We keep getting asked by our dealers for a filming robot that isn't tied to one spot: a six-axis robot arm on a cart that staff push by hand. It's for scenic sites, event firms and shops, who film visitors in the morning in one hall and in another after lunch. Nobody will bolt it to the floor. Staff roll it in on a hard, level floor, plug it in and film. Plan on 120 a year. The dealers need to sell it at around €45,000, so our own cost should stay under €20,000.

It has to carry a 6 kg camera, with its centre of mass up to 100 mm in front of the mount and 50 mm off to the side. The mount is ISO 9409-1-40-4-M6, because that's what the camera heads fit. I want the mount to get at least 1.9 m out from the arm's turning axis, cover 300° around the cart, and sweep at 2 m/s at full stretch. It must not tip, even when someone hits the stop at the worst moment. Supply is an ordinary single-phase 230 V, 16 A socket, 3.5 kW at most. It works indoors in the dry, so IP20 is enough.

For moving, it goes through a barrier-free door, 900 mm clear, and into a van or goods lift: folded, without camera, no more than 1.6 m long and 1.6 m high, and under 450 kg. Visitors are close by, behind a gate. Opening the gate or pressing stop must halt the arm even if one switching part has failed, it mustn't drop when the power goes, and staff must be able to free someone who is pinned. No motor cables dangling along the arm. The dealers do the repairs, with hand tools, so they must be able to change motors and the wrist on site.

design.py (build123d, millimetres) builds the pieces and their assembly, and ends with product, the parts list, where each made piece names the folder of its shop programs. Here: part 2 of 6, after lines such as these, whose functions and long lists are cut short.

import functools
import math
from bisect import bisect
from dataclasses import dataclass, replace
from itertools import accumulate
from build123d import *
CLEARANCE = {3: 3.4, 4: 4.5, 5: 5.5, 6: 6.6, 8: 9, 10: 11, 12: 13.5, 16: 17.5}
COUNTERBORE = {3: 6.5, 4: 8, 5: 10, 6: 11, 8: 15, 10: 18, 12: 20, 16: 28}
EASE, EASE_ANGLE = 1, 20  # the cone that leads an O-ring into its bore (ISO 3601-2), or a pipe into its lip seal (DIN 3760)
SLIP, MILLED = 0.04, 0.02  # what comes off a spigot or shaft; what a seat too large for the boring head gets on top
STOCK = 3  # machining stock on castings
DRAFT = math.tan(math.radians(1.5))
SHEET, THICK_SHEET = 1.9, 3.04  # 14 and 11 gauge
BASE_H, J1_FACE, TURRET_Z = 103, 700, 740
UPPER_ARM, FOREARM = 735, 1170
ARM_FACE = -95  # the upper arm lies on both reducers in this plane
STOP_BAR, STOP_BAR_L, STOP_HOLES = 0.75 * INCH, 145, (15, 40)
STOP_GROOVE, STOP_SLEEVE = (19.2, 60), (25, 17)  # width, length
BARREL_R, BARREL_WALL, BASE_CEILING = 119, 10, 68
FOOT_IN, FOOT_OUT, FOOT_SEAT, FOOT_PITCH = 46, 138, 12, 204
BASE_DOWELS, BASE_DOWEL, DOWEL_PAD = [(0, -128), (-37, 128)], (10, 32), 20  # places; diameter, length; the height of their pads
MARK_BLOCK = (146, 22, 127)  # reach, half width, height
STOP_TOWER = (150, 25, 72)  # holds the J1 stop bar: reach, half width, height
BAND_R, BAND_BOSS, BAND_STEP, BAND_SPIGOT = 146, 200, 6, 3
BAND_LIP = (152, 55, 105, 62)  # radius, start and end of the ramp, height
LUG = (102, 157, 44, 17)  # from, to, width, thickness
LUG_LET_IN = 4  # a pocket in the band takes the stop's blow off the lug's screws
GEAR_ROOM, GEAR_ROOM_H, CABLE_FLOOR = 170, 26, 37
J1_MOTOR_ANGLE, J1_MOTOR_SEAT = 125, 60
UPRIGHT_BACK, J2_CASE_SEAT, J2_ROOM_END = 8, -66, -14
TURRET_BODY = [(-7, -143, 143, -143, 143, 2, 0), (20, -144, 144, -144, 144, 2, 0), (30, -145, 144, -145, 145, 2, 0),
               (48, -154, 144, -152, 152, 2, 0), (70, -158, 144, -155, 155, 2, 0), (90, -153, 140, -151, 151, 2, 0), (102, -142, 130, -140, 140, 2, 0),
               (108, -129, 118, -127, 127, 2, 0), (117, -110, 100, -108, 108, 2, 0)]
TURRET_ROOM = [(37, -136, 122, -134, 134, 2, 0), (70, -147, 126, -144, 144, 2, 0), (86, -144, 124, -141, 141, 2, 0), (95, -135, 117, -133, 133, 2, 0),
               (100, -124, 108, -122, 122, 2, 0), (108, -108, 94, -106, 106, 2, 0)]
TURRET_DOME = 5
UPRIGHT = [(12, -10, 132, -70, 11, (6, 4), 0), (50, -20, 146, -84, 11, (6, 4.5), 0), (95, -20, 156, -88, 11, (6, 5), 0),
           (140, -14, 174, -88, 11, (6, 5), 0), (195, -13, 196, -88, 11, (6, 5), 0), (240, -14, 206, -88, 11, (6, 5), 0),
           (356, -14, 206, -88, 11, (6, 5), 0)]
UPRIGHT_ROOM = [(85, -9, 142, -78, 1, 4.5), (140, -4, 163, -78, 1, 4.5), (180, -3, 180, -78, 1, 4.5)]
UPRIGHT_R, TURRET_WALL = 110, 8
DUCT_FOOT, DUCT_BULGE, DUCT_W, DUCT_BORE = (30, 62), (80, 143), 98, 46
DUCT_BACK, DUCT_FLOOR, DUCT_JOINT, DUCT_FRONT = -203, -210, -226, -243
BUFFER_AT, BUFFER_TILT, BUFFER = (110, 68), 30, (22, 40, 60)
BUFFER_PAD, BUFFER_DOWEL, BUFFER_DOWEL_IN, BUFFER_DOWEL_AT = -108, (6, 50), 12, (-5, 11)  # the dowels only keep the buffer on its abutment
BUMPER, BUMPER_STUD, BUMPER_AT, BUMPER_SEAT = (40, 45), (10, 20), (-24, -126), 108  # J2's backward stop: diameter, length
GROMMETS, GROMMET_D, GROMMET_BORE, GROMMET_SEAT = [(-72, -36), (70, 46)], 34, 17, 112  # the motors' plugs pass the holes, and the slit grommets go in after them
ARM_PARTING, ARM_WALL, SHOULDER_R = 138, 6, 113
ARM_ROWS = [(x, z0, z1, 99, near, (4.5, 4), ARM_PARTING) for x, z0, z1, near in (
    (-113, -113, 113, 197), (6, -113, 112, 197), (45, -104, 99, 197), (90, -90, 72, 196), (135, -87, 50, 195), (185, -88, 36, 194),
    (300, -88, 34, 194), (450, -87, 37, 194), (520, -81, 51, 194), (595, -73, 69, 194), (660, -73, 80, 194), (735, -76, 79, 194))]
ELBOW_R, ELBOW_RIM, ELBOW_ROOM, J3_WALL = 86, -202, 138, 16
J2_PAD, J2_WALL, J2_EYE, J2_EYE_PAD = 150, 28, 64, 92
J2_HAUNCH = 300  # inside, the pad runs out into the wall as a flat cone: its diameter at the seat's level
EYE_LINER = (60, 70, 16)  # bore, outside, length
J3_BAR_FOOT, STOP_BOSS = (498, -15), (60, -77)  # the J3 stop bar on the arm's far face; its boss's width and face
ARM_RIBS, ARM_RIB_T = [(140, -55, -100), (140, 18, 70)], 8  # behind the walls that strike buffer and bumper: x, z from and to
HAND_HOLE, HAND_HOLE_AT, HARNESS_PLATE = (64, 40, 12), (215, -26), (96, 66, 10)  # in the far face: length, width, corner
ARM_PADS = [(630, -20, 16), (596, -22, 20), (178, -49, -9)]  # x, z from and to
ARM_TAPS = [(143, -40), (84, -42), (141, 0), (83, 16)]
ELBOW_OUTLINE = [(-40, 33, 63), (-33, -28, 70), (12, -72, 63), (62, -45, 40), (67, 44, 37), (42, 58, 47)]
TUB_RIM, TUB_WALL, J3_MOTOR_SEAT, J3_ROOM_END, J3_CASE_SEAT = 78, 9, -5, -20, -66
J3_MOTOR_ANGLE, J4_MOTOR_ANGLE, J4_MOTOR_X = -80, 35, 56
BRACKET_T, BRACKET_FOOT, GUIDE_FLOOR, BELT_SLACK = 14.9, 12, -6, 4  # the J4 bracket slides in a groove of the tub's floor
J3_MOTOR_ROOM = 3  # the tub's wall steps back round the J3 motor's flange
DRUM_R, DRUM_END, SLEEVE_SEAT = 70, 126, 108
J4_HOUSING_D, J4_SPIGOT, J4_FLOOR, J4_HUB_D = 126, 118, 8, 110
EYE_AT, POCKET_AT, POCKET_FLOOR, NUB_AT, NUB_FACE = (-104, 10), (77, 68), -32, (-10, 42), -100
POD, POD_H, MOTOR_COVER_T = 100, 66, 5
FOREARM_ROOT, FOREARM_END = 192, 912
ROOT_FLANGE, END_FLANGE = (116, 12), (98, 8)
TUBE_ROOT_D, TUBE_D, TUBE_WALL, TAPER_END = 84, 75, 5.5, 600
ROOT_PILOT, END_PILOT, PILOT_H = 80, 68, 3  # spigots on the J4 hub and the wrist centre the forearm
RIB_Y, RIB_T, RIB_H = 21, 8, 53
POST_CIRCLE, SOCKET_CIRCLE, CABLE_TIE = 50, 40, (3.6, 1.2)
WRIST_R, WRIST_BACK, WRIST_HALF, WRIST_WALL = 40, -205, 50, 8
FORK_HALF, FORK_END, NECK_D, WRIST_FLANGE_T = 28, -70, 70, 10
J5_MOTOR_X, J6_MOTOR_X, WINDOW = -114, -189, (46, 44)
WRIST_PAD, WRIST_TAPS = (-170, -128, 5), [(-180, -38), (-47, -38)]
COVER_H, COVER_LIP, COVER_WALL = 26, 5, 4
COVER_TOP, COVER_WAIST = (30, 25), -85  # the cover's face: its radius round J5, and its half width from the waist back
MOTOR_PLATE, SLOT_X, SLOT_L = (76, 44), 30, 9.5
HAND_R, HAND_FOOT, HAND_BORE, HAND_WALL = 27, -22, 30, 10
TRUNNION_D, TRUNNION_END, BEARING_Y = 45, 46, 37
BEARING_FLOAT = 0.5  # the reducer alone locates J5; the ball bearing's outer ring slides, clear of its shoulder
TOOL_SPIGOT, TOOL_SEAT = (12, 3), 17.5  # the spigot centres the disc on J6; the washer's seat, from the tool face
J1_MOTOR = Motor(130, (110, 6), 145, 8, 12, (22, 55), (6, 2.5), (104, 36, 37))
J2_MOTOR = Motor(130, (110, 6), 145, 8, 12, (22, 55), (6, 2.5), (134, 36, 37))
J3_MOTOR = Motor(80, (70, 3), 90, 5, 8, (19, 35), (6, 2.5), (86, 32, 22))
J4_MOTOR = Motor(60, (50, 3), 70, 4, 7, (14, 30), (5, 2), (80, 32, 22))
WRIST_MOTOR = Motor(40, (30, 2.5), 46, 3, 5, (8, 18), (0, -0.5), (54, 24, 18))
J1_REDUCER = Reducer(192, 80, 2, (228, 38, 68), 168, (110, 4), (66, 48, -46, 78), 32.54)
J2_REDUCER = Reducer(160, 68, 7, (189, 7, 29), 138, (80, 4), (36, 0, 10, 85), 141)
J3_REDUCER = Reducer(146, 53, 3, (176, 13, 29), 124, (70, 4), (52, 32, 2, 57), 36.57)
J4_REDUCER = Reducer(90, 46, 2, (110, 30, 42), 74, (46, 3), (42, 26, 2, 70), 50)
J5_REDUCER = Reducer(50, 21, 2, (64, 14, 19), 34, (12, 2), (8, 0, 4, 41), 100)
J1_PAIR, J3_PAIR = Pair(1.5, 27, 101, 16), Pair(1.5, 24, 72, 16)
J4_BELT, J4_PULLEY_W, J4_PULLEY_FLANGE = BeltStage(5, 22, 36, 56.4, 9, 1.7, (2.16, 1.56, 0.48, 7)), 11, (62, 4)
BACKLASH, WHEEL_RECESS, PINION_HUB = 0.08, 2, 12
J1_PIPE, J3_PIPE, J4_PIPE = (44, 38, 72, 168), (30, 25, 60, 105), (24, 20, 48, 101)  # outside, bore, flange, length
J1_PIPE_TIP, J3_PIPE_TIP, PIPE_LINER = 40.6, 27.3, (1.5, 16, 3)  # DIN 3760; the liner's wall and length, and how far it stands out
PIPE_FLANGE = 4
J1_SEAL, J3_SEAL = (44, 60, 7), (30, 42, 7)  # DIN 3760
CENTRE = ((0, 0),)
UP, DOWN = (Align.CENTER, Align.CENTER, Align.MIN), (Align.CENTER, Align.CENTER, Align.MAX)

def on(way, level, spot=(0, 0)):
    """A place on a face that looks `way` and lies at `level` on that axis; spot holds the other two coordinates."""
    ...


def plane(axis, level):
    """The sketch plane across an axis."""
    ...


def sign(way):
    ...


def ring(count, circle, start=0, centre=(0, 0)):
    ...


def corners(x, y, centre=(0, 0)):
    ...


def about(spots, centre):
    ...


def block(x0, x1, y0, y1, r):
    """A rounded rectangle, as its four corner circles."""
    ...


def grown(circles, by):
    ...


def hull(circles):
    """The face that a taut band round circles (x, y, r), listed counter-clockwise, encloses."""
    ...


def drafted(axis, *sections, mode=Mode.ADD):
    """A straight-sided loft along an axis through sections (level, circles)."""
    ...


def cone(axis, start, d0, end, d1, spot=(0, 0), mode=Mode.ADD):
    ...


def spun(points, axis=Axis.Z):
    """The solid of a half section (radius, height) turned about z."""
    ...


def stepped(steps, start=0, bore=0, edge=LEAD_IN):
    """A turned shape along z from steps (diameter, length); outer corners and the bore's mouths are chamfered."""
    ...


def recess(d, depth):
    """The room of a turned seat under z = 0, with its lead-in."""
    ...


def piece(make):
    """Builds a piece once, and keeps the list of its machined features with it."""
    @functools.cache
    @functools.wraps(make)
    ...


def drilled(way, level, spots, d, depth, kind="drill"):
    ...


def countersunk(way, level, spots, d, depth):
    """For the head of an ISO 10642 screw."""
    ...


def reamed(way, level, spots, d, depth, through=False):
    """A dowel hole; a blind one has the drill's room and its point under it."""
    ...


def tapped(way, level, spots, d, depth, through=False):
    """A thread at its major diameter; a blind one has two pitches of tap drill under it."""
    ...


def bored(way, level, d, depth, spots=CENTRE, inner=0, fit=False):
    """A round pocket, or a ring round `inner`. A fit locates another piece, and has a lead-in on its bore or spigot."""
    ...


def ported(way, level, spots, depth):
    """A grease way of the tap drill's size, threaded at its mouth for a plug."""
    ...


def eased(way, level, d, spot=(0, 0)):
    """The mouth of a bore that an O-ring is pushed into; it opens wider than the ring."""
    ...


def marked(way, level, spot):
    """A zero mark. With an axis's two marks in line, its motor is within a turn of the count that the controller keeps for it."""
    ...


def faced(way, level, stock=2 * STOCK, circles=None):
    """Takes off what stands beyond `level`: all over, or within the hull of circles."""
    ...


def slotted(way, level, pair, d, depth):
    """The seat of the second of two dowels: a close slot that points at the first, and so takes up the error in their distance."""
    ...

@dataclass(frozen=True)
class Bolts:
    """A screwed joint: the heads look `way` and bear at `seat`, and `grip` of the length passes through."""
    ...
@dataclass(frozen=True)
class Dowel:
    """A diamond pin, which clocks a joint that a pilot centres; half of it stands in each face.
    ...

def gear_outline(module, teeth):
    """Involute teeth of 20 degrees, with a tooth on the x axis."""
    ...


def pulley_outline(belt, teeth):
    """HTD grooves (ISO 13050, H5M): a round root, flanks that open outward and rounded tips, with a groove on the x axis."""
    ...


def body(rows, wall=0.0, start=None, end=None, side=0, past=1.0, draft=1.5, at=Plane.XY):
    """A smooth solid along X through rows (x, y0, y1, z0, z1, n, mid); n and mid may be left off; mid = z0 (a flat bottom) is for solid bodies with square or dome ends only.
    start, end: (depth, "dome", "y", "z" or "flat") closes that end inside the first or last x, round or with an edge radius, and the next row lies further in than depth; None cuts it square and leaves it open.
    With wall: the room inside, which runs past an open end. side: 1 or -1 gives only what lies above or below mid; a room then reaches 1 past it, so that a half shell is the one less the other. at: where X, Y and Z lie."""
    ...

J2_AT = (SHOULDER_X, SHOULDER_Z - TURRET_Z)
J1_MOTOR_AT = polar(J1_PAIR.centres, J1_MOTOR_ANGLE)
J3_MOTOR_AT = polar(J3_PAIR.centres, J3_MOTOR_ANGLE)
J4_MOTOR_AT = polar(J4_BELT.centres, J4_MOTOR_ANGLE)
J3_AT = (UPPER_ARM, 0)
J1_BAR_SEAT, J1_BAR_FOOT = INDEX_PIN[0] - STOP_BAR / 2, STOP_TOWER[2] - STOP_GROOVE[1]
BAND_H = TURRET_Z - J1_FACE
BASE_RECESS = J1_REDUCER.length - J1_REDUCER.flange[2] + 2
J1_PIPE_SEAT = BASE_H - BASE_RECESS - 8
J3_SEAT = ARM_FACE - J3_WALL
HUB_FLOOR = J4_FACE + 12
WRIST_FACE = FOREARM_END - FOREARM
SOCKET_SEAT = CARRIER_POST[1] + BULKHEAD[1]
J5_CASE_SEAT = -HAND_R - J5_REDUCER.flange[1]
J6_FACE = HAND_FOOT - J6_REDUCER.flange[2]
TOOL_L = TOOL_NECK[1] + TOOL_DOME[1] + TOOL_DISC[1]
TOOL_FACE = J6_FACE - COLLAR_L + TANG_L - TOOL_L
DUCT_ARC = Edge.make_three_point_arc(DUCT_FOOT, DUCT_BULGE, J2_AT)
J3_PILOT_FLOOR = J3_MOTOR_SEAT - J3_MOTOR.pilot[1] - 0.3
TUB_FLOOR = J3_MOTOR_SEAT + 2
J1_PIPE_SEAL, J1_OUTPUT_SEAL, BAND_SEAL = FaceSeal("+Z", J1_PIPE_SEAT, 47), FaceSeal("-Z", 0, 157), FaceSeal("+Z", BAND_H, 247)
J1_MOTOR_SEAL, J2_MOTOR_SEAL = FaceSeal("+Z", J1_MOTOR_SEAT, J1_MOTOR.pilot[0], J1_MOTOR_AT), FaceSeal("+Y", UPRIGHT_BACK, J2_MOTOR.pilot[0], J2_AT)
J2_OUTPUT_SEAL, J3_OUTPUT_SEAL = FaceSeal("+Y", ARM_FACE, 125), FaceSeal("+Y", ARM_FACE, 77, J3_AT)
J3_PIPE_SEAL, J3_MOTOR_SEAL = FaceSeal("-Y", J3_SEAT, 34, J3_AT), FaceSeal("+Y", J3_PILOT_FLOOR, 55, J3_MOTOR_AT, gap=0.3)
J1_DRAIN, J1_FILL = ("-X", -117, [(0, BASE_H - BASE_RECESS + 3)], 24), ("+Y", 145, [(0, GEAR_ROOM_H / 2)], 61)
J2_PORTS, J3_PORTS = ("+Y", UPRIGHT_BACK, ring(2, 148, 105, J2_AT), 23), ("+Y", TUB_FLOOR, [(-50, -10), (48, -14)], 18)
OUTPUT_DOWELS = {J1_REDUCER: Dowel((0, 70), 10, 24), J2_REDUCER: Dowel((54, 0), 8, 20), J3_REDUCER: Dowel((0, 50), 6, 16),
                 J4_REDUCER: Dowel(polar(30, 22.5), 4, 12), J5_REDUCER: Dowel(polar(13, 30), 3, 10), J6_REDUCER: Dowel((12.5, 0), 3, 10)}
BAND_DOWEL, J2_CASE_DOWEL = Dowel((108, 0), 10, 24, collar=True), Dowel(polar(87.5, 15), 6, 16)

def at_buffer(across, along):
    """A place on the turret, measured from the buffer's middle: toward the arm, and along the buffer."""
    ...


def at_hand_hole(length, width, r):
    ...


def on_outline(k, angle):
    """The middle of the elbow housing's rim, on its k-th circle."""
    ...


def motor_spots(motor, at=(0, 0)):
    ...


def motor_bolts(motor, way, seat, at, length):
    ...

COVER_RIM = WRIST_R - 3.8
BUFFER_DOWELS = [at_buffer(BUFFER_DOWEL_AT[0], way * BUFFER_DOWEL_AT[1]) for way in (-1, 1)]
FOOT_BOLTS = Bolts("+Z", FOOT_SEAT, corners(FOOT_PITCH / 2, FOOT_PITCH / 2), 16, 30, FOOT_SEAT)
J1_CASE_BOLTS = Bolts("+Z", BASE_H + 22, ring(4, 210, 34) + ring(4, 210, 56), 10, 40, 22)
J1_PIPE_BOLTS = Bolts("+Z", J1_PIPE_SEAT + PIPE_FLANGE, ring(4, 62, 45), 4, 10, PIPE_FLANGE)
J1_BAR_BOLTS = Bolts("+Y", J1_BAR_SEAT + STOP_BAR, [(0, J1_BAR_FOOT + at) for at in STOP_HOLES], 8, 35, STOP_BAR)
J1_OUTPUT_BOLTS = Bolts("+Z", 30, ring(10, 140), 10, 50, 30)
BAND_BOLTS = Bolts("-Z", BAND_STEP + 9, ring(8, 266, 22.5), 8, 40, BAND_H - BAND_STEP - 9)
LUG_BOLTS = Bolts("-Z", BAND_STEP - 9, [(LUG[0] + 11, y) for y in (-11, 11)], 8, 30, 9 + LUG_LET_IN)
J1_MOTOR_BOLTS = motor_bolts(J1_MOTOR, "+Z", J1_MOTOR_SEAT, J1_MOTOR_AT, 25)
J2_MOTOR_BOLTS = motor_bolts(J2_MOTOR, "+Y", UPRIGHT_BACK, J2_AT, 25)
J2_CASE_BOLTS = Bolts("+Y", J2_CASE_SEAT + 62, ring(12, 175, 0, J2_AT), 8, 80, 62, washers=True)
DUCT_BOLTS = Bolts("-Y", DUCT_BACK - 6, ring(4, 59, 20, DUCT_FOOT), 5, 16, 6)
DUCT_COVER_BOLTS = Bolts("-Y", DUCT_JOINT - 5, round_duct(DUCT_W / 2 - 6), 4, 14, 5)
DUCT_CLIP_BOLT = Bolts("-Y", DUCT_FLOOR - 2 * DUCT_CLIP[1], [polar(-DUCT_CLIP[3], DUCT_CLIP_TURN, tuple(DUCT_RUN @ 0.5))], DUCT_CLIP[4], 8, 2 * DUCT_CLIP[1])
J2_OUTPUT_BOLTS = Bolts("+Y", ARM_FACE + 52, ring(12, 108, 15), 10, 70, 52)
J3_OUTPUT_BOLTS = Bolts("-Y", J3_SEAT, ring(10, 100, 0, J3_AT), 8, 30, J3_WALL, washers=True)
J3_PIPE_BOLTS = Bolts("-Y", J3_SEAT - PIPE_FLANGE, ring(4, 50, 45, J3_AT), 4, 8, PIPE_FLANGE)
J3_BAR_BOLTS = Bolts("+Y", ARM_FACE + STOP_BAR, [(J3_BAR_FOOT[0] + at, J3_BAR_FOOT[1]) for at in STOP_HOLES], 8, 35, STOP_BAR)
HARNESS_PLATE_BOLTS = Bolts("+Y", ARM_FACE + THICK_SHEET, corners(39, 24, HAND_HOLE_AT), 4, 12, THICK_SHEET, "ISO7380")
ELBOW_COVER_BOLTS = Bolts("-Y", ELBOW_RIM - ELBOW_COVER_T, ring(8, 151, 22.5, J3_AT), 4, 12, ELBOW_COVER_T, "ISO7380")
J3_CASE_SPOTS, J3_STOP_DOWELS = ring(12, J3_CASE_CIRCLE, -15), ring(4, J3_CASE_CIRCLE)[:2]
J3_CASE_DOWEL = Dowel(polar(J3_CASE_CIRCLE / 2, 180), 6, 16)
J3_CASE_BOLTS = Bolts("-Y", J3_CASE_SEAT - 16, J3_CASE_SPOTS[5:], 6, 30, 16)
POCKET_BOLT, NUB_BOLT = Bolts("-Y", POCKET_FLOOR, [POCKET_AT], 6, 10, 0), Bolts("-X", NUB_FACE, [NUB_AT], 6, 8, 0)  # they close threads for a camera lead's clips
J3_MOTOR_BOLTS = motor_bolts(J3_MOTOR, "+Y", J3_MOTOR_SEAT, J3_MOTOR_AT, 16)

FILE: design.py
J4_MOTOR_BOLTS = motor_bolts(J4_MOTOR, "-X", J4_MOTOR_X, J4_MOTOR_AT, 16)
BRACKET_BOLTS = Bolts("+Y", GUIDE_FLOOR + BRACKET_FOOT, [(J4_MOTOR_X + BRACKET_T / 2, z) for z in (-40, 69)], 5, 25, BRACKET_FOOT, washers=True)
MOTOR_COVER_BOLTS = Bolts("+Y", TUB_RIM + MOTOR_COVER_T, [on_outline(*s) for s in ((0, 115), (0, 170), (1, 195), (1, 228), (3, -20), (4, 10), (5, 75))], 4, 14, MOTOR_COVER_T)
J4_CASE_BOLTS = Bolts("+X", SLEEVE_SEAT + 20, ring(8, 100), 5, 30, 20)
J4_OUTPUT_BOLTS = Bolts("+X", HUB_FLOOR, ring(8, 60), 5, 20, 12)
J4_PIPE_BOLTS = Bolts("+X", HUB_FLOOR + PIPE_FLANGE, ring(4, 37, 45), 3, 10, PIPE_FLANGE)
FOREARM_BOLTS = Bolts("+X", FOREARM_ROOT + ROOT_FLANGE[1], ring(6, 98, 30), 6, 25, ROOT_FLANGE[1], "ISO10642")
WRIST_BOLTS = Bolts("-X", FOREARM_END - END_FLANGE[1], ring(8, 86, 22.5), 4, 16, END_FLANGE[1], "ISO10642")
ROOT_DOWEL, END_DOWEL = Dowel((-49, 0), 6, 20, collar=True), Dowel((0, 43), 4, 16, collar=True)
# In the wrist's
J5_CASE_BOLTS = Bolts("-Y", J5_CASE_SEAT - 5, ring(8, 57, 22.5), 3, 12, 5)
CARRIER_BOLTS = Bolts("-X", WRIST_FACE - PILOT_H - SOCKET_SEAT, ring(2, POST_CIRCLE), 3, 40, SOCKET_SEAT)
J5_OUTPUT_BOLTS = Bolts("+Y", HAND_WALL - HAND_R, ring(6, 22), 4, 16, HAND_WALL)
PLATE_BOLTS = [Bolts(way, sign(way) * (WRIST_HALF + THICK_SHEET), corners(SLOT_X, 12, (x, 0)), 4, 10, THICK_SHEET, "ISO7380")
               for way, x in (("-Y", J5_MOTOR_X), ("+Y", J6_MOTOR_X))]
WRIST_MOTOR_BOLTS = Bolts("-Z", -WRIST_MOTOR.flange, motor_spots(WRIST_MOTOR), 3, 8, WRIST_MOTOR.flange)
COVER_SPOTS = [*((x, z) for x in (WRIST_BACK, -125, -80, -38) for z in (-COVER_RIM, COVER_RIM)), (-167, COVER_RIM), (-136, COVER_RIM),
               (COVER_RIM, 0), (WRIST_BACK - COVER_RIM, 0), (4, 36), (4, -36)]
SIDE_COVER_BOLTS = [Bolts(way, sign(way) * (WRIST_HALF + COVER_LIP), [(x, -sign(way) * z) for x, z in COVER_SPOTS], 3, 12, COVER_LIP) for way in ("-Y", "+Y")]
# In the tilting body's
J6_CASE_BOLTS = Bolts("-Z", HAND_FOOT - 18, ring(4, 46, 45), 3, 25, 18)
COLLAR_BOLTS = Bolts("-Z", J6_FACE - 8, ring(4, 25, 45), 4, 14, 8)
TOOL_BOLT = Bolts("-Z", TOOL_FACE + TOOL_SEAT, CENTRE, 8, 50, TOOL_L + TOOL_SPIGOT[1] - TOOL_SEAT, washers=True)  # tightened to 25 N m (18 kN), for the aluminium under it
# On the trunnion
TRUNNION_BOLTS = Bolts("+Z", 14, ring(3, 36, -90), 3, 20, 14)
# On the reducers' input hubs
J1_WHEEL_BOLTS = Bolts("+Z", 9, ring(6, 57), 4, 16, 9)
J3_WHEEL_BOLTS = Bolts("+Z", 9, ring(6, 42), 4, 16, 9)
J4_PULLEY_BOLTS = Bolts("+Z", 9, ring(6, 34), 3, 16, 9)


# ---------------------------------------------------------------- the arm's castings: each as its outer body, its core and the machined piece

UPRIGHT_AXIS = Plane((0, 0, 0), (0, 0, 1), (0, 1, 0))


@functools.cache
def base_body():
    top = BASE_H + STOCK
    with BuildPart() as p:
        with BuildSketch(Plane.XZ):
            with BuildLine():
                Polyline((BARREL_R - 2, 58), (0, 58), (0, -STOCK), (200, -STOCK), (200, 11), (162, 15))
                RadiusArc((162, 15), (BARREL_R - 2, 58), 52)
            make_face()
        revolve(axis=Axis.Z)
        lobe = block(FOOT_IN, FOOT_OUT, FOOT_IN, FOOT_OUT, 14)
        lobe[0] = (FOOT_OUT - 32, FOOT_OUT - 32, 32)
        foot = Solid.make_loft([(plane("Z", z) * hull(grown(lobe, -z * DRAFT))).outer_wire() for z in (-2 * STOCK, 70)], ruled=True)
        feet = [(p.part & foot).rotate(Axis.Z, 90 * k) for k in range(4)]
    with BuildPart() as p:
        cone("Z", -STOCK, 2 * BARREL_R, top, 2 * (BARREL_R - top * DRAFT))
        add(feet)
        reach, half, height = MARK_BLOCK
        zero_block = block(BARREL_R - 12, reach + 2, -half - 2, half + 2, 9)
        drafted("Z", (-STOCK, zero_block), (height, grown(zero_block, -height * DRAFT)))
        reach, half, height = STOP_TOWER
        tower = block(-half - 2, half + 2, BARREL_R - 12, reach + 3, 9)
        drafted("Z", (-STOCK, tower), (height, grown(tower, -height * DRAFT)))
        for x, y in BASE_DOWELS:
            pad = block(x - 19, x + 19, *sorted((0.8 * y, math.copysign(FOOT_OUT, y))), 6)
            drafted("Z", (-STOCK, pad), (DOWEL_PAD, grown(pad, -1)))
        cone("Z", top, J1_REDUCER.body - 2 * STOCK, BASE_H - BASE_RECESS + STOCK, J1_REDUCER.body - 3 * STOCK, mode=Mode.SUBTRACT)
    return p.part


@functools.cache
def base_core():
    inside = BARREL_R - BARREL_WALL
    with BuildPart() as p:
        add(spun([(0, -30), (inside - 2, -30), (inside, -STOCK), (inside - 2, BASE_CEILING - 22), (inside - 20, BASE_CEILING), (0, BASE_CEILING)]))
    return p.part


@piece
def make_base():
    with BuildPart() as p:
        add(base_body())
        add(base_core(), mode=Mode.SUBTRACT)
        faced("-Z", 0)
        reamed("-Z", 0, BASE_DOWELS[:1], BASE_DOWEL[0], DOWEL_PAD, through=True)
        slotted("-Z", 0, BASE_DOWELS, BASE_DOWEL[0], DOWEL_PAD + 1)
        faced("+Z", BASE_H, MARK_BLOCK[2] - BASE_H + 1, [(0, 0, BARREL_R - 1)])
        bored("+Z", BASE_H, J1_REDUCER.body + MILLED, BASE_RECESS, fit=True)
        eased("+Z", BASE_H, J1_REDUCER.body + MILLED)
        bored("+Z", BASE_H - BASE_RECESS, J1_PIPE[2], BASE_H - BASE_RECESS - J1_PIPE_SEAT, fit=True)
        bored("+Z", J1_PIPE_SEAT, J1_PIPE[1] + 2, J1_PIPE_SEAT - BASE_CEILING)
        J1_PIPE_SEAL.groove()
        ported(*J1_DRAIN)
        marked("+X", MARK_BLOCK[0] - 1, (0, MARK_BLOCK[2] - 7))
        faced("+Y", J1_BAR_SEAT, STOP_BAR + STOCK, block(-STOP_GROOVE[0] / 2, STOP_GROOVE[0] / 2, -8, STOP_TOWER[2] + 8, 7))
        J1_BAR_BOLTS.thread()
        J1_CASE_BOLTS.thread()
        J1_PIPE_BOLTS.thread()
        drilled("+Z", 42, FOOT_BOLTS.spots, COUNTERBORE[FOOT_BOLTS.d], 42 - FOOT_SEAT, kind="sink")
        drilled("-Z", 0, FOOT_BOLTS.spots, CLEARANCE[FOOT_BOLTS.d], 42)
    return p.part


def lug_outline():
    start, end, width, _ = LUG
    return [(end - 14, 2, 14), (start + 4, width / 2 - 4, 4), (start + 4, 4 - width / 2, 4), (end - 14, -2, 14)]


@functools.cache
def band_body():
    lip, ramp_from, ramp_to, height = BAND_LIP
    low, top = BAND_STEP - STOCK, BAND_H + BAND_SPIGOT + STOCK
    with BuildPart() as raised:
        add(spun([(BAND_R - 8, low), (lip + 0.5, low), (lip - 0.8, height - 2), (lip - 2.5, height), (BAND_R - 5, height)]))
        with BuildSketch(Plane.XZ):
            Polygon((ramp_from - 3, 0), (lip + 5, 0), (lip + 5, height + 5), (ramp_to + 11, height + 5), (ramp_from, BAND_H), align=None)
        extrude(amount=lip + 5, both=True, mode=Mode.INTERSECT)
    with BuildPart() as p:
        add(spun([(0, -STOCK), (BAND_BOSS / 2 + 2, -STOCK), (BAND_BOSS / 2 + 3, low), (BAND_R, low), (BAND_R - 1, BAND_H + STOCK), (BAND_R - 30, BAND_H + STOCK),
                  (GEAR_ROOM / 2 + 4, top), (0, top)]))
        add(raised.part)
    return p.part


@functools.cache
def band_core():
    with BuildPart() as p:
        add(spun([(0, -25), (28, -25), (30, BAND_STEP - STOCK), (28, 70), (0, 70)]))
    return p.part


@piece
def make_turret_band():
    top = BAND_H + BAND_SPIGOT
    with BuildPart() as p:
        add(band_body())
        add(band_core(), mode=Mode.SUBTRACT)
        faced("-Z", 0)
        bored("-Z", 0, 2 * BAND_LIP[0] + 4, BAND_STEP, inner=BAND_BOSS)
        bored("-Z", 0, J1_REDUCER.spigot[0] + MILLED, J1_REDUCER.spigot[1] + 1, fit=True)
        J1_OUTPUT_SEAL.groove()
        BAND_BOLTS.clear(face=BAND_STEP)
        faced("-Z", BAND_STEP + LUG_LET_IN, LUG_LET_IN, grown(lug_outline(), SLIP))
        LUG_BOLTS.thread()
        OUTPUT_DOWELS[J1_REDUCER].hole("-Z", 0)
        faced("+Z", top, BAND_LIP[3] - top + 1, [(0, 0, BAND_R + 0.5)])
        bored("+Z", top, 2 * BAND_R + 1, BAND_SPIGOT, inner=GEAR_ROOM - 0.1, fit=True)
        BAND_SEAL.groove()
        BAND_DOWEL.hole("+Z", BAND_H)
        BAND_DOWEL.collar_seat("+Z", BAND_H)
        bored("+Z", top, J1_REDUCER.hub[0] + 4, top - J1_REDUCER.spigot[1] - 1)
        drilled("+Z", top, J1_OUTPUT_BOLTS.spots, COUNTERBORE[J1_OUTPUT_BOLTS.d], top - J1_OUTPUT_BOLTS.seat, kind="sink")
        drilled("-Z", 0, J1_OUTPUT_BOLTS.spots, CLEARANCE[J1_OUTPUT_BOLTS.d], J1_OUTPUT_BOLTS.grip)
    return p.part


def j1_notch(grow):
    """The corner of the turret that the J1 motor stands in, seen along y."""
    x = J1_MOTOR_AT[0] + J1_MOTOR.frame / 2 + 5
    return block(-220, x + grow, J1_MOTOR_SEAT + 5 - grow, 200, 10)


@functools.cache
def turret_body():
    x, back, (bx, by) = J1_MOTOR_AT[0], UPRIGHT_BACK + STOCK + 1, BUMPER_AT
    with BuildPart() as p:
        add(body(TURRET_BODY, end=(TURRET_DOME, "dome"), draft=1, at=UPRIGHT_AXIS))
        shelf = lambda half, low: block(x - half, x + half, low, J1_MOTOR_SEAT + 14, 9)
        drafted("Y", (30, shelf(71, 26)), (126, shelf(68, 32)), (148, shelf(52, 40)))
        drafted("Y", (back, j1_notch(0)), (170, j1_notch(3)), mode=Mode.SUBTRACT)
        add(body(UPRIGHT, end=(UPRIGHT_R, "z"), at=UPRIGHT_AXIS))
        cone("Y", -100, DUCT_W - 4, DUCT_BACK - STOCK, DUCT_W - 9, DUCT_FOOT)
        abutment = lambda front, grow: [(*DUCT_FOOT, DUCT_W / 2 - 7 + grow), *((*at_buffer(front - 4, way * (BUFFER[1] / 2 - 4)), 4 + grow) for way in (-1, 1))]
        drafted("Y", (-60, abutment(0, 2.5)), (BUFFER_PAD - 2, abutment(0, 1.5)))
        drafted("Y", (BUFFER_PAD, abutment(2 - BUFFER[0] / 2, 1.2)), (BUFFER_PAD - BUFFER[2], abutment(2 - BUFFER[0] / 2, 0)))
        with BuildPart():
            extrude(plane("Z", DUCT_FOOT[1]) * hull([(bx, by, BUMPER[0] / 2 + 1), (bx, by + 30, BUMPER[0] / 2 + 2)]), BUMPER_SEAT, dir=(0, 0, 1))
            split(bisect_by=Plane((bx, by, BUMPER_SEAT + 2), z_dir=(0, -DRAFT, 1)), keep=Keep.BOTTOM)
        with BuildSketch(Plane.YZ):
            Polygon((-170, -2), (0, -5.5), (170, -2), (170, -20), (-170, -20), align=None)
        extrude(amount=170, both=True, mode=Mode.SUBTRACT)
    return p.part

@functools.cache
def turret_cores():
    """The cable room with its tunnel and the gear room under it; and the J2 bore."""
    with BuildPart() as rooms:
        add(body(TURRET_ROOM, end=(TURRET_DOME, "dome"), draft=1, at=UPRIGHT_AXIS))
        extrude(hull(block(-200, J1_MOTOR_AT[0] + J1_MOTOR.frame / 2 + 7 + TURRET_WALL, UPRIGHT_BACK - 4, 200, 14)), 200, mode=Mode.SUBTRACT)
        with BuildPart():
            add(body(UPRIGHT_ROOM, draft=1, at=UPRIGHT_AXIS))
            cone("Y", 10, 2 * UPRIGHT_R - 14, -100, 2 * UPRIGHT_R - 12, J2_AT, mode=Mode.SUBTRACT)
        cone("Z", CABLE_FLOOR - 4, 52, J1_MOTOR_SEAT - 6, 56)
        cone("Z", CABLE_FLOOR + 4, 14, J1_MOTOR_SEAT, 15, J1_MOTOR_BOLTS.spots[3], mode=Mode.SUBTRACT)
        (bx, by), half = BUMPER_AT, BUMPER_STUD[0] + 1
        extrude(hull(block(bx - half, bx + half, -160, by + half, 8)), BUMPER_SEAT + 5, mode=Mode.SUBTRACT)  # a buttress under the bumper
        cone("Z", BUMPER_SEAT - TURRET_WALL - 2, BUMPER[0] + 12, BUMPER_SEAT + 5, BUMPER[0] + 36, BUMPER_AT, mode=Mode.SUBTRACT)
        cone("Y", -20, DUCT_BORE + 2, DUCT_BACK - 35, DUCT_BORE - 2, DUCT_FOOT)
        add(spun([(0, -35), (GEAR_ROOM / 2 - STOCK, -35), (GEAR_ROOM / 2 - STOCK, GEAR_ROOM_H - STOCK), (21, GEAR_ROOM_H - STOCK), (21, CABLE_FLOOR), (0, CABLE_FLOOR)]))
    with BuildPart() as bore:
        big, small = J2_REDUCER.body - 2 * STOCK, J2_MOTOR.pilot[0] - 2 * STOCK
        cone("Y", J2_ROOM_END - STOCK, big, -115, big - 5, J2_AT)
        cone("Y", J2_ROOM_END - 2 * STOCK, small, 35, small - 3, J2_AT)
    return rooms.part, bore.part


@piece
def make_turret():
    x, y = J1_MOTOR_AT
    with BuildPart() as p:
        add(turret_body())
        add(list(turret_cores()), mode=Mode.SUBTRACT)
        faced("-Z", 0, 8)
        bored("-Z", 0, GEAR_ROOM + MILLED, GEAR_ROOM_H, fit=True)
        bored("-Z", 0, 50, J1_MOTOR_SEAT - 12, [J1_MOTOR_AT])
        bored("-Z", GEAR_ROOM_H, J1_SEAL[1], J1_SEAL[2], fit=True)
        bored("-Z", GEAR_ROOM_H + J1_SEAL[2], J1_SEAL[1] - 10, CABLE_FLOOR - GEAR_ROOM_H - J1_SEAL[2])
        tapped("-Z", 0, BAND_BOLTS.spots, BAND_BOLTS.d, BAND_BOLTS.depth)
        BAND_DOWEL.hole("-Z", 0)
        faced("+Z", J1_MOTOR_SEAT, 16, block(x - 140, x + 69, y - 66.2, y + 120, 25))
        J1_MOTOR_SEAL.pilot_seat(12)
        J1_MOTOR_BOLTS.thread()
        bored("+Z", GROMMET_SEAT + 10, GROMMET_D + 10, 10, GROMMETS)
        bored("+Z", GROMMET_SEAT, GROMMET_D, 16, GROMMETS)
        bored("+Z", BUMPER_SEAT + 8, BUMPER[0] + 8, 8, [BUMPER_AT])
        tapped("+Z", BUMPER_SEAT, [BUMPER_AT], BUMPER_STUD[0], BUMPER_STUD[1] + 3)
        faced("+Y", UPRIGHT_BACK, 5, [(*J2_AT, 99)])
        J2_MOTOR_SEAL.pilot_seat(UPRIGHT_BACK - J2_ROOM_END)
        ported(*J1_FILL)
        ported(*J2_PORTS)
        J2_MOTOR_BOLTS.thread()
        J2_CASE_BOLTS.clear(face=UPRIGHT_BACK)
        faced("-Y", DUCT_BACK)
        faced("-Y", BUFFER_PAD, BUFFER[2] + 1, [(*at_buffer(*spot), 7) for spot in corners(BUFFER[0] / 2 - 7, BUFFER[1] / 2)])
        bored("-Y", -92, J2_REDUCER.flange[0] + 2, 92 + J2_CASE_SEAT, [J2_AT])
        bored("-Y", J2_CASE_SEAT, J2_REDUCER.body + MILLED, J2_ROOM_END - J2_CASE_SEAT, [J2_AT], fit=True)
        eased("-Y", J2_CASE_SEAT, J2_REDUCER.body + MILLED, J2_AT)
        J2_CASE_DOWEL.hole("-Y", J2_CASE_SEAT, J2_AT)
        DUCT_BOLTS.thread()
        reamed("-Y", BUFFER_PAD, BUFFER_DOWELS, BUFFER_DOWEL[0], BUFFER_DOWEL_IN)
        marked("+X", J2_AT[0] + UPRIGHT_R - 5, (-60, J2_AT[1]))  # in line with the arm's when it stands upright
    return p.part


def kidney(level, width):
    with BuildSketch(plane("Y", level), mode=Mode.PRIVATE) as s:
        SlotArc(DUCT_ARC, width)
    return s.sketch.face()


@functools.cache
def duct_body():
    with BuildPart() as p:
        loft([kidney(DUCT_JOINT - 2, DUCT_W), kidney(DUCT_BACK + 2, DUCT_W - 3)], ruled=True)
    return p.part


@functools.cache
def duct_core():
    with BuildPart() as p:
        loft([kidney(DUCT_JOINT - 16, DUCT_W - 24), kidney(DUCT_JOINT - 2, DUCT_W - 22), kidney(DUCT_FLOOR, DUCT_W - 25)], ruled=True)
    return p.part


@piece
def make_cable_duct():
    with BuildPart() as p:
        add(duct_body())
        add(duct_core(), mode=Mode.SUBTRACT)
        faced("+Y", DUCT_BACK)
        faced("-Y", DUCT_JOINT)
        bored("-Y", DUCT_FLOOR, DUCT_BORE, DUCT_BACK - DUCT_FLOOR, [DUCT_FOOT])
        bored("-Y", DUCT_FLOOR, J2_EYE - 4, DUCT_BACK - DUCT_FLOOR, [J2_AT])
        DUCT_CLIP_BOLT.thread(DUCT_BACK - DUCT_FLOOR)
        DUCT_BOLTS.clear(face=DUCT_BACK - 8)
        DUCT_COVER_BOLTS.thread()
    return p.part


@functools.cache
def duct_cover_body():
    with BuildPart() as p:
        loft([kidney(DUCT_JOINT + 2, DUCT_W), kidney(DUCT_JOINT - 5, DUCT_W - 1), kidney(DUCT_FRONT, DUCT_W - 26)], ruled=True)
        loft([kidney(DUCT_FRONT, DUCT_W - 35), kidney(DUCT_FRONT + 2, DUCT_W - 42)], ruled=True, mode=Mode.SUBTRACT)
    return p.part


@functools.cache
def duct_cover_core():
    with BuildPart() as p:
        loft([kidney(DUCT_JOINT + 16, DUCT_W - 25), kidney(DUCT_JOINT + 2, DUCT_W - 23), kidney(DUCT_FRONT + 6, DUCT_W - 34)], ruled=True)
    return p.part


@piece
def make_duct_cover():
    with BuildPart() as p:
        add(duct_cover_body())
        add(duct_cover_core(), mode=Mode.SUBTRACT)
        faced("+Y", DUCT_JOINT)
        DUCT_COVER_BOLTS.clear(face=DUCT_FRONT)
    return p.part


def stop_boss():
    (x, z), half = J3_BAR_FOOT, STOP_BOSS[0] / 2
    return block(x - 4, x + STOP_GROOVE[1], z - half, z + half, 8)


@functools.cache
def upper_arm_body():
    mid = -ARM_PARTING
    with BuildPart() as p:
        add(body(ARM_ROWS, start=(SHOULDER_R, "z"), at=Plane.XZ))
        barrel = spun([(0, -ARM_FACE - STOCK), (ELBOW_R - 5, -ARM_FACE - STOCK), (ELBOW_R - 1.2, 101), (ELBOW_R, ARM_PARTING), (ELBOW_R - 1.5, 192),
                       (ELBOW_R - 4, STOCK - ELBOW_RIM), (0, STOCK - ELBOW_RIM)])
        add(barrel.rotate(Axis.Z, 20).moved(on("-Y", 0, J3_AT)))
        cone("Y", mid + 10, J2_PAD + 4, ARM_FACE + STOCK, J2_PAD)
        cone("Y", mid - 40, J2_EYE_PAD + 2, DUCT_BACK - 1, J2_EYE_PAD)
        for x, z0, z1 in ARM_PADS:
            drafted("Y", (-189, [(x, z0, 7.5), (x, z1, 7.5)]), (-196, [(x, z0, 5), (x, z1, 5)]))
        drafted("Y", (ARM_FACE - 9, grown(at_hand_hole(*HARNESS_PLATE), 3)), (ARM_FACE + STOCK, at_hand_hole(*HARNESS_PLATE)))
        drafted("Y", (ARM_FACE - 9, grown(stop_boss(), 1)), (STOP_BOSS[1] + STOCK, stop_boss()))
    return p.part


@functools.cache
def upper_arm_core():
    with BuildPart() as p:
        add(body(ARM_ROWS, ARM_WALL, start=(SHOULDER_R, "z"), past=-15, at=Plane.XZ))
        cone("Y", ARM_FACE, J2_HAUNCH, ARM_FACE - J2_WALL, J2_PAD - 16, mode=Mode.SUBTRACT)
        with Locations(on("-Y", ARM_FACE, J3_AT)):
            Cone(ELBOW_R + 18, ELBOW_R, J3_WALL + 2, align=UP, mode=Mode.SUBTRACT)
        cone("Y", J3_SEAT - 3, ELBOW_ROOM + 2, ELBOW_RIM - 30, ELBOW_ROOM - 3, J3_AT)
        cone("Y", -ARM_PARTING, J2_EYE + 2, DUCT_BACK - 35, J2_EYE - 3)
        drafted("Y", (ARM_FACE - 15, grown(at_hand_hole(*HAND_HOLE), 0.5)), (ARM_FACE + 25, grown(at_hand_hole(*HAND_HOLE), -1)))
        drafted("Y", (ARM_FACE - 5, grown(stop_boss(), 8)), (ARM_FACE - J3_WALL - 1, grown(stop_boss(), -4)), mode=Mode.SUBTRACT)
        for x, crest, root in ARM_RIBS:
            extrude(plane("Y", -ARM_PARTING) * hull([(x, crest + math.copysign(ARM_RIB_T / 2, root), ARM_RIB_T / 2), (x, root, ARM_RIB_T / 2 + 1.5)]), 60, both=True, mode=Mode.SUBTRACT)
    return p.part


@piece
def make_upper_arm():
    with BuildPart() as p:
        add(upper_arm_body())
        add(upper_arm_core(), mode=Mode.SUBTRACT)
        for seat in ([(0, 0, J2_PAD / 2)], at_hand_hole(*HARNESS_PLATE), [(*J3_AT, ELBOW_R)]):
            faced("+Y", ARM_FACE, circles=grown(seat, STOCK))
        faced("+Y", STOP_BOSS[1])
        (x, z), (width, length) = J3_BAR_FOOT, STOP_GROOVE
        faced("+Y", ARM_FACE, STOP_BAR, block(x - 13, x + length + 9, z - width / 2, z + width / 2, 7))
        J3_BAR_BOLTS.thread(J3_WALL + 1)
        HARNESS_PLATE_BOLTS.thread(2 * ARM_WALL)
        bored("+Y", ARM_FACE, J2_REDUCER.spigot[0] + MILLED, J2_REDUCER.spigot[1] + 1, fit=True)
        bored("+Y", ARM_FACE, J3_REDUCER.spigot[0] + MILLED, J3_REDUCER.spigot[1] + 1, [J3_AT], fit=True)
        bored("+Y", ARM_FACE - J3_REDUCER.spigot[1] - 1, J3_PIPE[0] + MILLED, J3_WALL - 2, [J3_AT])
        J2_OUTPUT_SEAL.groove()
        J3_OUTPUT_SEAL.groove()
        J2_OUTPUT_BOLTS.thread()
        OUTPUT_DOWELS[J2_REDUCER].hole("+Y", ARM_FACE)
        OUTPUT_DOWELS[J3_REDUCER].hole("+Y", ARM_FACE, J3_AT)
        drilled("+Y", ARM_FACE, J3_OUTPUT_BOLTS.spots, CLEARANCE[J3_OUTPUT_BOLTS.d], J3_WALL + 3)
        faced("-Y", DUCT_BACK + 1, circles=[(0, 0, J2_EYE_PAD / 2 + 2)])
        faced("-Y", ELBOW_RIM, circles=[(*J3_AT, ELBOW_R + 2)])
        bored("-Y", DUCT_BACK + 1, EYE_LINER[1], EYE_LINER[2], fit=True)
        bored("-Y", J3_SEAT - 4, 120, 4, [J3_AT])
        J3_PIPE_SEAL.groove()
        J3_PIPE_BOLTS.thread()
        ELBOW_COVER_BOLTS.thread()
        tapped("-Y", -197, ARM_TAPS, 5, 16, through=True)
        marked("-Z", 1 - SHOULDER_R, (0, -122))
        marked("+Z", ELBOW_R - 1, (UPPER_ARM, -112))  # in line with the elbow's when the forearm is square to the arm
    return p.part


def elbow_section(t):
    """The housing's outline on the way from its parting (0) to the round J3 seat (1)."""
    seat = J3_REDUCER.flange[0] / 2 + 2
    return [(x * (1 - 0.94 * t), z * (1 - 0.94 * t), r + t * (seat - 0.06 * math.hypot(x, z) - r)) for x, z, r in ELBOW_OUTLINE]


@functools.cache
def elbow_body():
    rim = TUB_RIM + STOCK
    with BuildPart() as p:
        drafted("Y", (J3_CASE_SEAT - STOCK, elbow_section(1)), (-46, elbow_section(0.5)), (-20, elbow_section(0.12)), (0, ELBOW_OUTLINE),
                (rim, grown(ELBOW_OUTLINE, -rim * DRAFT)))
        cone("X", 84, 2 * DRUM_R - 1, DRUM_END + 5, 2 * DRUM_R)
        cone("X", EYE_AT[0] + 14, 40, EYE_AT[0] - 3, 34, (0, EYE_AT[1]))
        with BuildSketch(Plane.XY):
            Polygon((DRUM_END + 2, -80), (DRUM_END + 10, -80), (DRUM_END + 10, 80), (DRUM_END + 2, 80), (DRUM_END + 4, 0), align=None)
        extrude(amount=80, both=True, mode=Mode.SUBTRACT)
    return p.part


@functools.cache
def elbow_cores():
    """The tub that holds both motors, with the J4 bore; and the J3 bore."""
    inside = grown(ELBOW_OUTLINE, -TUB_WALL - TUB_RIM * DRAFT)
    inside[2:3] = grown(inside[2:3], J3_MOTOR_ROOM)
    with BuildPart() as tub:
        drafted("Y", (TUB_FLOOR, grown(inside, 2)), (TUB_RIM + 25, grown(inside, -0.6)))
        cone("X", EYE_AT[0], 40, EYE_AT[0] + 26, 34, (0, EYE_AT[1]), mode=Mode.SUBTRACT)
        cone("X", 80, 72, SLEEVE_SEAT + 2 * STOCK, 74)
        cone("X", SLEEVE_SEAT + STOCK, J4_SPIGOT - 2 * STOCK, DRUM_END + 22, J4_SPIGOT - 3 * STOCK)
    with BuildPart() as bore:
        cone("Y", J3_CASE_SEAT + 21, J3_REDUCER.body - 2 * STOCK, J3_CASE_SEAT - 30, J3_REDUCER.body - 3 * STOCK)
        cone("Y", J3_ROOM_END - STOCK, 108, J3_CASE_SEAT + 20, 110)
    return tub.part, bore.part


@piece
def make_elbow_housing():
    gear_room = J3_REDUCER.length - J3_REDUCER.flange[2]
    with BuildPart() as p:
        add(elbow_body())
        add(list(elbow_cores()), mode=Mode.SUBTRACT)
        faced("-Y", J3_CASE_SEAT)
        bored("-Y", J3_CASE_SEAT, J3_REDUCER.body + MILLED, gear_room + 1, fit=True)
        eased("-Y", J3_CASE_SEAT, J3_REDUCER.body + MILLED)
        bored("-Y", J3_CASE_SEAT + gear_room + 1, 116, J3_ROOM_END - J3_CASE_SEAT - gear_room - 1)
        bored("-Y", J3_ROOM_END, J3_SEAL[1], J3_SEAL[2], fit=True)
        bored("-Y", J3_ROOM_END + J3_SEAL[2], J3_SEAL[1] - 6, 10)
        tapped("-Y", J3_CASE_SEAT, J3_CASE_SPOTS, J3_CASE_BOLTS.d, J3_CASE_BOLTS.depth)
        J3_CASE_DOWEL.hole("-Y", J3_CASE_SEAT)
        drilled("-Y", J3_CASE_SEAT, [POCKET_AT], 15, POCKET_FLOOR - J3_CASE_SEAT, kind="sink")
        POCKET_BOLT.thread()
        faced("+Y", TUB_RIM)
        faced("+Y", J3_MOTOR_SEAT, 3, [(*J3_MOTOR_AT, 52.5)])
        faced("+Y", GUIDE_FLOOR, 4, [(J4_MOTOR_X + BRACKET_T / 2, z, BRACKET_T / 2 + 0.05) for z in (-52, 75)])
        bored("+Y", J3_MOTOR_SEAT, J3_MOTOR.pilot[0], J3_MOTOR_SEAT - J3_PILOT_FLOOR, [J3_MOTOR_AT], fit=True)
        bored("+Y", J3_PILOT_FLOOR, 44, 34, [J3_MOTOR_AT])
        J3_MOTOR_SEAL.groove()
        ported(*J3_PORTS)
        J3_MOTOR_BOLTS.thread()
        BRACKET_BOLTS.thread()
        MOTOR_COVER_BOLTS.thread()
        faced("+X", DRUM_END)
        bored("+X", DRUM_END, J4_SPIGOT + MILLED, DRUM_END - SLEEVE_SEAT, fit=True)
        bored("+X", SLEEVE_SEAT, 80, SLEEVE_SEAT - 80)
        bored("+X", 80, 72, 8)
        bored("+X", 72, 28, 8)
        J4_CASE_BOLTS.thread()
        faced("-X", EYE_AT[0], circles=[(0, EYE_AT[1], 20)])
        tapped("-X", EYE_AT[0], [(0, EYE_AT[1])], 12, 26, through=True)
        drilled("-X", NUB_FACE - 3, [NUB_AT], 12, 3, kind="sink")
        NUB_BOLT.thread()
        marked("-X", -J3_REDUCER.flange[0] / 2 - 3.5, (J3_CASE_SEAT + 4, 0))
    return p.part


def pod(grow):
    x, z = J3_MOTOR_AT
    return grown(block(x - POD / 2, x + POD / 2, z - POD / 2, z + POD / 2 + 26, 32), grow)


@functools.cache
def motor_cover_body():
    outline = grown(ELBOW_OUTLINE, -TUB_RIM * DRAFT)
    top = TUB_RIM + MOTOR_COVER_T + 1
    with BuildPart() as p:
        drafted("Y", (TUB_RIM - 2, outline), (top, grown(outline, -0.5)))
        drafted("Y", (top, pod(0.5)), (TUB_RIM + POD_H - 6, pod(-1.5)), (TUB_RIM + POD_H, pod(-7)))
    return p.part


@functools.cache
def motor_cover_core():
    with BuildPart() as p:
        drafted("Y", (TUB_RIM - 25, pod(-5)), (TUB_RIM - 2, pod(-4)), (TUB_RIM + POD_H - 9, pod(-6)), (TUB_RIM + POD_H - 5, pod(-10)))
    return p.part


@piece
def make_motor_cover():
    """Closes the elbow housing on its far side"""
    with BuildPart() as p:
        add(motor_cover_body())
        add(motor_cover_core(), mode=Mode.SUBTRACT)
        faced("-Y", TUB_RIM)
        drilled("+Y", MOTOR_COVER_BOLTS.seat + 2, MOTOR_COVER_BOLTS.spots, 12, 2, kind="sink")
        MOTOR_COVER_BOLTS.clear()
    return p.part


def cast_flange(x0, x1, d):
    """A round flange across x whose faces lean in from the parting."""
    lean = d / 2 * DRAFT * 0.7
    with BuildPart(mode=Mode.PRIVATE) as p:
        with Locations(on("+X", x0)):
            Cylinder(d / 2, x1 - x0, align=UP)
        with BuildSketch(Plane.XZ):
            Polygon((x0, 0), (x0 + lean, -d / 2 - 1), (x1 - lean, -d / 2 - 1), (x1, 0), (x1 - lean, d / 2 + 1), (x0 + lean, d / 2 + 1), align=None)
        extrude(amount=d, both=True, mode=Mode.INTERSECT)
    return p.part


@functools.cache
def forearm_body():
    """The forearm's own origin is the middle of its root face."""
    length, taper = FOREARM_END - FOREARM_ROOT, TAPER_END - FOREARM_ROOT
    with BuildPart() as p:
        add(spun([(0, 2), (TUBE_ROOT_D / 2, 2), (TUBE_D / 2, taper), (TUBE_D / 2, length - 2), (0, length - 2)]).moved(on("+X", 0)))
        add(cast_flange(-STOCK, ROOT_FLANGE[1], ROOT_FLANGE[0]))
        add(cast_flange(length - END_FLANGE[1], length + STOCK, END_FLANGE[0]))
        for y in (-RIB_Y, RIB_Y):
            rib = lambda h: [(y, 0, RIB_T / 2 + 1), (y, h - RIB_T / 2 + 1, RIB_T / 2 - 1)]
            for way in (-1, 1):
                drafted("X", *((x, [(a, way * b, r) for a, b, r in rib(h)]) for x, h in ((6, RIB_H), (taper + 20, 28))))
    return p.part


@functools.cache
def forearm_core():
    length, taper = FOREARM_END - FOREARM_ROOT, TAPER_END - FOREARM_ROOT
    root, end = TUBE_ROOT_D / 2 - TUBE_WALL, TUBE_D / 2 - TUBE_WALL
    with BuildPart() as p:
        add(spun([(0, -50), (root - 2, -50), (root, -STOCK), (end, taper), (end, length + STOCK), (end - 2, length + 50), (0, length + 50)]).moved(on("+X", 0)))
    return p.part


@piece
def make_forearm():
    length = FOREARM_END - FOREARM_ROOT
    with BuildPart() as p:
        add(forearm_body())
        add(forearm_core(), mode=Mode.SUBTRACT)
        faced("-X", 0)
        faced("+X", length)
        for bolts, way, face, pilot, pin in ((FOREARM_BOLTS, "-X", 0, ROOT_PILOT, ROOT_DOWEL), (WRIST_BOLTS, "+X", length, END_PILOT, END_DOWEL)):
            bored(way, face, pilot + MILLED, PILOT_H + 1, fit=True)
            countersunk(bolts.way, bolts.seat - FOREARM_ROOT, bolts.spots, bolts.d, bolts.grip)
            reamed(way, face, [pin.spot], pin.d, bolts.grip, through=True)
        marked("+Y", ROOT_FLANGE[0] / 2, (ROOT_FLANGE[1] / 2, 0))
    return p.part


def stadium(r):
    return [(0, 0, r), (WRIST_BACK, 0, r)]


@functools.cache
def wrist_body():
    wide, gap = WRIST_HALF + STOCK, FORK_HALF - STOCK
    with BuildPart() as p:
        extrude(plane("Y", 0) * hull(stadium(WRIST_R)), wide, both=True)
        with BuildSketch(Plane.YZ):
            Polygon((wide, 0), (wide - 1.1, WRIST_R + 1), (1.1 - wide, WRIST_R + 1), (-wide, 0), (1.1 - wide, -WRIST_R - 1), (wide - 1.1, -WRIST_R - 1), align=None)
        extrude(amount=-WRIST_FACE, both=True, mode=Mode.INTERSECT)
        cone("X", WRIST_FACE + 2, NECK_D, WRIST_BACK - 5, NECK_D + 2)
        add(cast_flange(WRIST_FACE - STOCK, WRIST_FACE + WRIST_FLANGE_T + 0.5, END_FLANGE[0]))
        add(cast_flange(WRIST_FACE - PILOT_H - STOCK, WRIST_FACE, END_PILOT + 2 * STOCK))
        pad = block(WRIST_PAD[0], WRIST_PAD[1], -46, -16, 6)
        drafted("Z", (WRIST_R - 1, pad), (WRIST_R + WRIST_PAD[2], grown(pad, -3)))
        fork = block(FORK_END, 80, -gap, gap, 12)
        drafted("Z", (-WRIST_R - 2, grown(fork, 1)), (0, fork), (WRIST_R + 2, grown(fork, 1)), mode=Mode.SUBTRACT)
    return p.part


@functools.cache
def wrist_core():
    inside = WRIST_HALF - WRIST_WALL
    with BuildPart() as p:
        extrude(plane("Y", 0) * hull([(FORK_END - 18, 23, 10), (WRIST_BACK + 3, 0, 33), (FORK_END - 18, -23, 10)]), inside, both=True)
        for x in (J5_MOTOR_X, J6_MOTOR_X):
            w, h = WINDOW[0] / 2, WINDOW[1] / 2
            with BuildSketch(Plane.XZ):
                with Locations((x, 0)):
                    Polygon((w + 0.5, 0), (w - 0.2, h), (0.2 - w, h), (-w - 0.5, 0), (0.2 - w, -h), (w - 0.2, -h), align=None)
                fillet(vertices().filter_by(lambda v: abs(v.Y) > 1), 3)
            extrude(amount=WRIST_HALF + 25, both=True)
        cone("X", WRIST_BACK - 5, 42, WRIST_FACE - 30, 38)
    return p.part

@piece
def make_wrist_body():
    with BuildPart() as p:
        add(wrist_body())
        add(wrist_core(), mode=Mode.SUBTRACT)
        faced("-Y", -WRIST_HALF)
        bored("-Y", -WRIST_HALF, J5_REDUCER.flange[0] + 1, WRIST_HALF + J5_CASE_SEAT)
        bored("-Y", J5_CASE_SEAT, J5_REDUCER.body, -J5_CASE_SEAT - FORK_HALF + 3, fit=True)
        J5_CASE_BOLTS.thread()
        faced("+Y", WRIST_HALF)
        bored("+Y", WRIST_HALF, 58 + MILLED, WRIST_HALF - BEARING_Y + BEARING_FLOAT, fit=True)  # ball bearing 6809
        bored("+Y", BEARING_Y - BEARING_FLOAT, 54, BEARING_Y - FORK_HALF + 3)
        for plate, cover in zip(PLATE_BOLTS, SIDE_COVER_BOLTS):
            plate.thread(WRIST_WALL)
            cover.thread()
        faced("+Z", -WRIST_R - 1, 2 * WRIST_R + 2, block(FORK_END + 3, 70, -FORK_HALF, FORK_HALF, 14))
        faced("-X", WRIST_FACE - PILOT_H)
        bored("-X", WRIST_FACE - PILOT_H, END_FLANGE[0] + 12, PILOT_H, inner=END_PILOT - SLIP, fit=True)
        CARRIER_BOLTS.thread()
        tapped("-X", WRIST_FACE, WRIST_BOLTS.spots, WRIST_BOLTS.d, WRIST_FLANGE_T + 0.5, through=True)
        reamed("-X", WRIST_FACE, [END_DOWEL.spot], END_DOWEL.d, WRIST_FLANGE_T + 0.5, through=True)
        END_DOWEL.collar_seat("-X", WRIST_FACE)
        tapped("-Z", -WRIST_R, WRIST_TAPS, 4, 6)
        marked("+Z", WRIST_R, (0, FORK_HALF + 5))  # in line with the tilting body's when the wrist is straight
    return p.part


def waisted(level, head, tail):
    """A section of the side cover: round J5 with the radius `head`, and narrowing to the radius `tail` at the waist."""
    with BuildSketch(Plane.XY.offset(level), mode=Mode.PRIVATE) as s:
        with BuildLine():
            ThreePointArc((0, -head), (head, 0), (0, head))
            Polyline((0, head), (COVER_WAIST, tail), (WRIST_BACK, tail))
            ThreePointArc((WRIST_BACK, tail), (WRIST_BACK - tail, 0), (WRIST_BACK, -tail))
            Polyline((WRIST_BACK, -tail), (COVER_WAIST, -tail), (0, -head))
        make_face()
    return s.sketch.face()


@functools.cache
def side_cover_body():
    """The cover lies on z = 0; the same piece closes both sides."""
    with BuildPart() as p:
        loft([waisted(-2, WRIST_R, WRIST_R), waisted(COVER_LIP + 3, WRIST_R - 0.5, WRIST_R - 0.5), waisted(COVER_H, *COVER_TOP)], ruled=True)
    return p.part


@functools.cache
def side_cover_core():
    with BuildPart() as p:
        skirt = [waisted(z, WRIST_R - rim, WRIST_R - rim) for z, rim in ((-16, 10), (-2, 9), (8, 10))]
        loft([*skirt, waisted(COVER_H - COVER_WALL, *(r - 2 for r in COVER_TOP))], ruled=True)
    return p.part


@piece
def make_wrist_cover():
    with BuildPart() as p:
        add(side_cover_body())
        add(side_cover_core(), mode=Mode.SUBTRACT)
        faced("-Z", 0)
        drilled("+Z", COVER_H, COVER_SPOTS, 9, COVER_H - COVER_LIP, kind="sink")
        drilled("+Z", COVER_LIP, COVER_SPOTS, CLEARANCE[3], COVER_LIP)
    return p.part


# ---------------------------------------------------------------- the arm's turned and milled pieces

def pipe(outside, bore, flange, length, bolts, tip=0, at=(0, 0)):
    """A cable pipe; both mouths are eased for the cables, and a cone down to `tip` leads it into its lip seal."""
    with BuildPart() as p:
        add(stepped([(flange - SLIP, PIPE_FLANGE), (outside - SLIP, length - PIPE_FLANGE)], bore=bore))
        if tip:
            rise = (outside - tip) / 2 / math.tan(math.radians(EASE_ANGLE))
            add(spun([(tip / 2, length), (outside / 2, length - rise), (outside / 2, length)]), mode=Mode.SUBTRACT)
        drilled("-Z", 0, about(bolts.spots, at), CLEARANCE[bolts.d], PIPE_FLANGE)
    return p.part


@piece
def make_j1_pipe():
    return pipe(*J1_PIPE, J1_PIPE_BOLTS, J1_PIPE_TIP)


@piece
def make_j3_pipe():
    return pipe(*J3_PIPE, J3_PIPE_BOLTS, J3_PIPE_TIP, J3_AT)


@piece
def make_j4_pipe():
    return pipe(*J4_PIPE, J4_PIPE_BOLTS)


def wheel_blank(pair, reducer, pipe_size):
    with BuildPart() as p:
        add(stepped([(pair.module * (pair.wheel + 2), pair.width)], -WHEEL_RECESS, bore=pipe_size[0] + 1, edge=0.3))
        add(recess(reducer.hub[0], WHEEL_RECESS).moved(on("-Z", -WHEEL_RECESS)), mode=Mode.SUBTRACT)
    return p.part


def wheel(pair, reducer, pipe_size, bolts):
    """A spur wheel that is screwed on a reducer's hollow input hub"""
    with BuildPart() as p:
        add(wheel_blank(pair, reducer, pipe_size))
        extrude(gear_outline(pair.module, pair.wheel), 2 * pair.width, both=True, mode=Mode.INTERSECT)
        bolts.clear(face=pair.width - WHEEL_RECESS)
    return p.part


@piece
def make_j1_wheel():
    return wheel(J1_PAIR, J1_REDUCER, J1_PIPE, J1_WHEEL_BOLTS)


@piece
def make_j3_wheel():
    return wheel(J3_PAIR, J3_REDUCER, J3_PIPE, J3_WHEEL_BOLTS)


def j4_pulley_blank():
    d, thick = J4_PULLEY_FLANGE
    with BuildPart() as p:
        add(stepped([(d, thick + J4_PULLEY_W)], -WHEEL_RECESS, bore=J4_PIPE[0] + 1))
        add(recess(J4_REDUCER.hub[0], WHEEL_RECESS).moved(on("-Z", -WHEEL_RECESS)), mode=Mode.SUBTRACT)
    return p.part


@piece
def make_j4_pulley():
    """It is screwed on the J4 reducer's hollow input hub; its one flange lies opposite the motor pulley's"""
    top = J4_PULLEY_FLANGE[1] + J4_PULLEY_W - WHEEL_RECESS
    with BuildPart() as p:
        add(j4_pulley_blank())
        with BuildSketch(Plane.XY.offset(top)):
            Circle(J4_PULLEY_FLANGE[0])
            add(pulley_outline(J4_BELT, J4_BELT.large), mode=Mode.SUBTRACT)
        extrude(amount=-J4_PULLEY_W, mode=Mode.SUBTRACT)
        J4_PULLEY_BOLTS.clear(face=top)
    return p.part


def pinion_blank(pair, motor):
    with BuildPart() as p:
        add(stepped([(motor.shaft[0] + 12, PINION_HUB), (pair.module * (pair.pinion + 2), pair.width + 1)], bore=motor.shaft[0], edge=0.3))
    return p.part


def keyway(motor, length):
    """DIN 6885: the motor's h9 key bears on both flanks, as the drive reverses."""
    Box(motor.shaft[0] / 2 + motor.key[1] + 0.3, motor.key[0], length, align=(Align.MIN, Align.CENTER, Align.MIN), mode=Mode.SUBTRACT)
